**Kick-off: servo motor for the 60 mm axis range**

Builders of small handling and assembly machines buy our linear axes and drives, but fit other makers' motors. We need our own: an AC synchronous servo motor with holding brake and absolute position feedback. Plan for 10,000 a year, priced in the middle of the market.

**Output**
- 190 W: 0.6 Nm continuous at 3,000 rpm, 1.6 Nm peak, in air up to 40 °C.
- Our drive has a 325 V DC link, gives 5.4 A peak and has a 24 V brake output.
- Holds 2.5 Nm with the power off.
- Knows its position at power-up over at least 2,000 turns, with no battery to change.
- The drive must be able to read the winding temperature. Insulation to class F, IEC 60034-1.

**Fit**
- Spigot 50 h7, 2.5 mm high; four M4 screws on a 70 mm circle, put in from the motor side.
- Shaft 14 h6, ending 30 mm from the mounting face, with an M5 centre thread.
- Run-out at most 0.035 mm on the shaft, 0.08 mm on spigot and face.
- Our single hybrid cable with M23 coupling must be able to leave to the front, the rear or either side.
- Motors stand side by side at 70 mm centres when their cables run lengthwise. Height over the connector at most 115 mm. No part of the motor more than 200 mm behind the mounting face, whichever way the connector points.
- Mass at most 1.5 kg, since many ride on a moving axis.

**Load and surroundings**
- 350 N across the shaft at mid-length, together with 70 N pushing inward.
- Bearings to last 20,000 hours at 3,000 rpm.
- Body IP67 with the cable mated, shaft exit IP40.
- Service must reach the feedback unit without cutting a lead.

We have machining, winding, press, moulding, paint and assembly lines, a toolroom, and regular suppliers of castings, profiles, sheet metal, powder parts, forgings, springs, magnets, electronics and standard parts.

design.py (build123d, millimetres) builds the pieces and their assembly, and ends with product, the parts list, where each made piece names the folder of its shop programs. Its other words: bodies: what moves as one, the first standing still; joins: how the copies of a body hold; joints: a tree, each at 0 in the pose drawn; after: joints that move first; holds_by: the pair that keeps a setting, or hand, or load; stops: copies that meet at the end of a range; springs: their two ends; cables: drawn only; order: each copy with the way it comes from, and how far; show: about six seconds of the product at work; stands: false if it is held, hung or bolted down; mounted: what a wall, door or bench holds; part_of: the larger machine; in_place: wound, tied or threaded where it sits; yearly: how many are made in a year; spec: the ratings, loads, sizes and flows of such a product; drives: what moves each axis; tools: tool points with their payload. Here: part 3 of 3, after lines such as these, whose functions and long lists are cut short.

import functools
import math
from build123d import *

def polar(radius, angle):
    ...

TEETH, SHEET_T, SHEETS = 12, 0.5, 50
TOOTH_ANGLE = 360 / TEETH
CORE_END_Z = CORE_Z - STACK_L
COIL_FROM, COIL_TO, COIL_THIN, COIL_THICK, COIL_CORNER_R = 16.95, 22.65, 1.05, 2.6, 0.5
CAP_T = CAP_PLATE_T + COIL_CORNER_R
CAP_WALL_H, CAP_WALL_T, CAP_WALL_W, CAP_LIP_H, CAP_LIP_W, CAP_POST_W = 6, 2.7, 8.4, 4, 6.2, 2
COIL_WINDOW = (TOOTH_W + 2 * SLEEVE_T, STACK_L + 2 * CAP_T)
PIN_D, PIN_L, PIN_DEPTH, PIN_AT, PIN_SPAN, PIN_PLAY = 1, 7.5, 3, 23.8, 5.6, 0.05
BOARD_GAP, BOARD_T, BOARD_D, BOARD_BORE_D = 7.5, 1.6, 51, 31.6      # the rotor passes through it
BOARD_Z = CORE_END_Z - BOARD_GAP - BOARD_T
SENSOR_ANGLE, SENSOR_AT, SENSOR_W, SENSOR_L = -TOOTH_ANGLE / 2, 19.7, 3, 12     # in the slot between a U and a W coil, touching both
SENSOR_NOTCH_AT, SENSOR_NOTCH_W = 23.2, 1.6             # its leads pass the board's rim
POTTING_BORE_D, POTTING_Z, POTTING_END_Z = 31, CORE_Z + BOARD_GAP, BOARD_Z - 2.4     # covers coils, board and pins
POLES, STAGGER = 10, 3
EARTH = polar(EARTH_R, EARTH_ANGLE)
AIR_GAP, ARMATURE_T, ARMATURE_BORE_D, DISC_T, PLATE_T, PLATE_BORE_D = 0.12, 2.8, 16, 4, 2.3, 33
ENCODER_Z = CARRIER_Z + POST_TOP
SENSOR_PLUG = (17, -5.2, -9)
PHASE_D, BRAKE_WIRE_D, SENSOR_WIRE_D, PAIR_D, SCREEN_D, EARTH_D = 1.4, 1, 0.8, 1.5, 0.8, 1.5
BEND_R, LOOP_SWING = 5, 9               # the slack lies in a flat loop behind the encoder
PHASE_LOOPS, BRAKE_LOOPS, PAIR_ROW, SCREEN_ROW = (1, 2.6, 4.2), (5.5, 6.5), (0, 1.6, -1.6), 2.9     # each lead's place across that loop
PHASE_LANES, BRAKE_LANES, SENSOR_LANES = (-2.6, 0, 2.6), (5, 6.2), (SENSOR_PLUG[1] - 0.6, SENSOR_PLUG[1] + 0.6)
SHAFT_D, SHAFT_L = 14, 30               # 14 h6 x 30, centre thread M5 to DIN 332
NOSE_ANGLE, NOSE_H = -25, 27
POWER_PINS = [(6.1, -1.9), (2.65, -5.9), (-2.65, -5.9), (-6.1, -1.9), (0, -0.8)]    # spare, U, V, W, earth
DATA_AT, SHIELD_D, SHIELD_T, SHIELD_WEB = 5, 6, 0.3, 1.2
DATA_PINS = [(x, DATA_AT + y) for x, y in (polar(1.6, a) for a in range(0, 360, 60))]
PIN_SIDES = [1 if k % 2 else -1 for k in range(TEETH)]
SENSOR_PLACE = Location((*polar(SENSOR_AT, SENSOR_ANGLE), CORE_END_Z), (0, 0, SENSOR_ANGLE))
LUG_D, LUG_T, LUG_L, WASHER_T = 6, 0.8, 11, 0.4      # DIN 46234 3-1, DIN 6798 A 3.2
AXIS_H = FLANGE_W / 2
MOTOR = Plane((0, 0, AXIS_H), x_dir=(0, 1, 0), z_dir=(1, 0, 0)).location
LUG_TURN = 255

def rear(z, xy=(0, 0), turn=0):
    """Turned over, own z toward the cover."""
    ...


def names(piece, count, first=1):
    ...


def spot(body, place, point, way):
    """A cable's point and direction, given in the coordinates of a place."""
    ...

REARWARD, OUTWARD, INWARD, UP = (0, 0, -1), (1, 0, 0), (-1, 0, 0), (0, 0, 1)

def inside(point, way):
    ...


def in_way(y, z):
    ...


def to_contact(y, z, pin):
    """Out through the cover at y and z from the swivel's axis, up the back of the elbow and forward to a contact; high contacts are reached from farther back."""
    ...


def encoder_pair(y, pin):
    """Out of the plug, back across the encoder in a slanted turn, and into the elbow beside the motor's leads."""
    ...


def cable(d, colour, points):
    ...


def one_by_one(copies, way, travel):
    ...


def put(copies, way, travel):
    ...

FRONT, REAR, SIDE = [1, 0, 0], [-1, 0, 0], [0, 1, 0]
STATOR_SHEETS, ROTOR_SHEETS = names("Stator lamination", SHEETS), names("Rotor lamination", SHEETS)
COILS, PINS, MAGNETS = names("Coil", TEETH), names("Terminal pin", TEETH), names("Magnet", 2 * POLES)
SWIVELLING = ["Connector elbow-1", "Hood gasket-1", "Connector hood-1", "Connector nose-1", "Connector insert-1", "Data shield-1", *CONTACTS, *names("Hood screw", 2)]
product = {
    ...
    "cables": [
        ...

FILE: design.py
        *[cable(SENSOR_WIRE_D, "white", [
            spot("stator", MOTOR * SENSOR_PLACE, (side, 0, 0), REARWARD), inside((*polar(SENSOR_NOTCH_AT + 0.5 + side, SENSOR_ANGLE), BOARD_Z + BOARD_T), REARWARD),
            inside((*polar(SENSOR_NOTCH_AT + 0.5 + side, SENSOR_ANGLE), POTTING_END_Z), REARWARD), in_way(y, POTTING_END_Z - 8),
            in_way(y, ENCODER_Z + SENSOR_PLUG[2] + BEND_R), inside((SENSOR_PLUG[0] + 1.5, y, ENCODER_Z + SENSOR_PLUG[2]), INWARD)])
          for side, y in zip((-0.45, 0.45), SENSOR_LANES)],
        *[cable(PAIR_D, colour, encoder_pair(y, tuple((Vector(a) + Vector(b)) / 2)[:2]))
          for colour, y, a, b in zip(("orange", "yellow", "violet"), PAIR_ROW, DATA_PINS[::2], DATA_PINS[1::2])],
        {"d": SCREEN_D, "finish": "tin", "through": encoder_pair(SCREEN_ROW, ((SHIELD_D + SCREEN_D) / 2, DATA_AT))},
        cable(EARTH_D, "green", [
            spot("stator", rear(ENCODER_Z, EARTH, LUG_TURN), (LUG_L, 0, 1.4), OUTWARD),
            *[inside((*polar(21, a), z), (*polar(1, a + 90), fall)) for a, z, fall in ((225, -124, -0.3), (270, -128, -0.2), (325, -131, 0))],
            *to_contact(-1, 3, POWER_PINS[-1])]),
        # both ends of each pair of coils, wrapped on their pins, and the wire that crosses from one coil to the other
        *[{"d": 0.35, "finish": "copper", "through": [
            spot("stator", rear(CORE_END_Z, turn=k * TOOTH_ANGLE), (COIL_TO - 1.5, -side * 1.2, CAP_T + COIL_THICK - 0.4), (0.4, 0, 1)),
            spot("stator", rear(CORE_END_Z, turn=k * TOOTH_ANGLE), (PIN_AT - PIN_D / 2, -side * PIN_SPAN / 2, (CAP_WALL_H + BOARD_GAP) / 2), (1, -side * 0.5, 0))]}
          for k, side in enumerate(PIN_SIDES)],
        *[{"d": 0.35, "finish": "copper", "through": [
            spot("stator", rear(CORE_END_Z, turn=(k + step) * TOOTH_ANGLE), (COIL_TO - 1.5, side * COIL_WINDOW[0] / 2, CAP_T + COIL_THICK - 0.4), (0, -1, -side * 0.3))
            for step, side in ((0, -1), (1, 1))]} for k in range(0, TEETH, 2)],
    ],

    "order": [
        {"group": "wound stator", "steps": [
            {"put": STATOR_SHEETS[:1]}, *one_by_one(STATOR_SHEETS[1:], FRONT, 5), put("Insulator-1", FRONT, 20), put("Insulator-2", REAR, 20),
            put(PINS, REAR, 10), {"put": COILS, "in_place": "wound"}, put("Winding sensor-1", REAR, 25), put("Interconnection board-1", REAR, 10)]},
        {"group": "brake winding", "steps": [{"put": ["Brake bobbin-1"]}, {"put": ["Brake coil-1"], "in_place": "wound"}]},
        # The brake is closed on a splined mandrel, which centres the disc, and its gap is gauged
        {"group": "brake", "steps": [
            {"put": ["Brake body-1"]}, put("@brake winding", FRONT, 25), put(names("Brake spring", 6), FRONT, 20), put("Armature-1", FRONT, 10),
            put(names("Spacer", 3), FRONT, 10), put("Friction disc-1", FRONT, 10), put("Counterplate-1", FRONT, 10), put(names("Counterplate screw", 3), FRONT, 20)]},
        {"group": "rear end", "steps": [
            {"put": ["Bearing carrier-1"]}, put("Lead grommet-1", FRONT, 10), put("@brake", FRONT, 10), put(names("Brake screw", 3), REAR, 25)]},
        # The front bearing is pressed on while the rotor is on the bench, and the rotor is balanced with it
        {"group": "rotor", "steps": [
            {"put": ["Shaft-1"]}, put("Balance ring-1", REAR, 105),
            *one_by_one(ROTOR_SHEETS[:SHEETS // 2], REAR, 100), put(MAGNETS[:POLES], REAR, 100),
            *one_by_one(ROTOR_SHEETS[SHEETS // 2:], REAR, 90), put(MAGNETS[POLES:], REAR, 90),
            put("Balance ring-2", REAR, 75), {"put": ["Magnet band-1"], "in_place": "wound"}, put("Brake hub-1", REAR, 60),
            put(["Front bearing inner-1", "Front bearing outer-1"], FRONT, 50)]},
        {"group": "front end", "steps": [{"put": ["Flange-1"]}, put("Flange seal-1", REAR, 10), put("Wave spring-1", REAR, 20), put("Shim-1", REAR, 20)]},
        # The connector is wired before its hood is closed; sockets, encoder plug and earth lug then pass through the cover's hole
        {"group": "elbow", "steps": [{"put": SWIVELLING[:-2]}, put(names("Hood screw", 2), SIDE, 15), put("Swivel seal-1", [0, -1, 0], 10), put("Swivel snap ring-1", [0, -1, 0], 10)]},
        # The motor's two plugs go in last, with the cover held beside it
        {"group": "cover", "steps": [
            {"put": ["Rear cover-1"]}, put("Base seal-1", SIDE, 5), put("Connector base-1", SIDE, 10), put(names("Base screw", 4), SIDE, 20),
            put("@elbow", SIDE, 15), put(["Power socket-1", "Brake socket-1"], FRONT, 40), put(names("Socket screw", 2), FRONT, 40), put("Cover gasket-1", FRONT, 10),
            {"put": ["Power plug-1", "Brake plug-1"], "path": [[0, -8, 0], [40, 0, 0]]}]},
        {"group": "housed stator", "steps": [{"put": ["Housing-1"]}, put("@wound stator", FRONT, 60), {"put": ["Potting-1"], "in_place": "poured"}]},
        # The rotor stands on its shaft end in a jig, which lowers the stator over it and keeps the magnets off the bore until the rear bearing is in
        {"put": ["@rotor"]}, put("@front end", FRONT, 50), put("@housed stator", REAR, 120), put(names("Flange screw", 4), FRONT, 20),
        # The stator's leads lie along the bore and hang out behind; the brake's open way and the grommet's slits slide along them.
        # The carrier slips in with no force, the brake released by 24 V and the shaft turned until the hub's pointed teeth find the disc
        put("@rear end", REAR, 60), put(names("Carrier screw", 4), REAR, 20),
        put(["Rear bearing inner-1", "Rear bearing outer-1"], REAR, 25),       # by a sleeve on both rings, with the shaft's end on the anvil
        put("Circlip-1", REAR, 15), put("Bearing retainer-1", REAR, 15), put(names("Retainer screw", 3), REAR, 15),
        put("Earth lug-1", REAR, 10), put("Toothed washer-1", REAR, 10), put("Earth screw-1", REAR, 15),
        put(["Encoder-1", "Encoder hub-1"], REAR, 15), put(["Hub screw-1", *names("Encoder screw", 2)], REAR, 30),
        put("Encoder plug-1", [0, -1, 0], 12), put("Sensor plug-1", SIDE, 12),
        put("@cover", REAR, 30), put(names("Cover screw", 4), REAR, 35),
    ],
    "show": [
        {"move": {"swivel": -180 - NOSE_ANGLE}, "seconds": 1.2},
        {"move": {"brake": AIR_GAP}, "seconds": 0.3},
        {"move": {"shaft": 1080}, "seconds": 2, "steady": True},
        {"move": {"shaft": 720}, "seconds": 1},
        {"move": {"brake": 0}, "seconds": 0.3},
        {"move": {"swivel": 0}, "seconds": 1.2},
    ],
    "stands": False, "mounted": ["Flange-1"], "part_of": "linear axis",
    "spec": {"grams": 1500, "size": [None, 102, 62], "volts": 325, "watts": 190, "ip": 40,      # at the shaft; the body is IP67
             "mates": [["Flange-1", "PCD 70"]],
             "loads": [{"on": "Shaft-1", "newtons": 350, "way": [0, 0, -1], "at": [SHAFT_L / 2, 0, AXIS_H]},
                       {"on": "Shaft-1", "newtons": 70, "way": REAR, "at": [SHAFT_L, 0, AXIS_H]},
                       {"joint": "shaft", "newton_metres": 2.5}]},
}
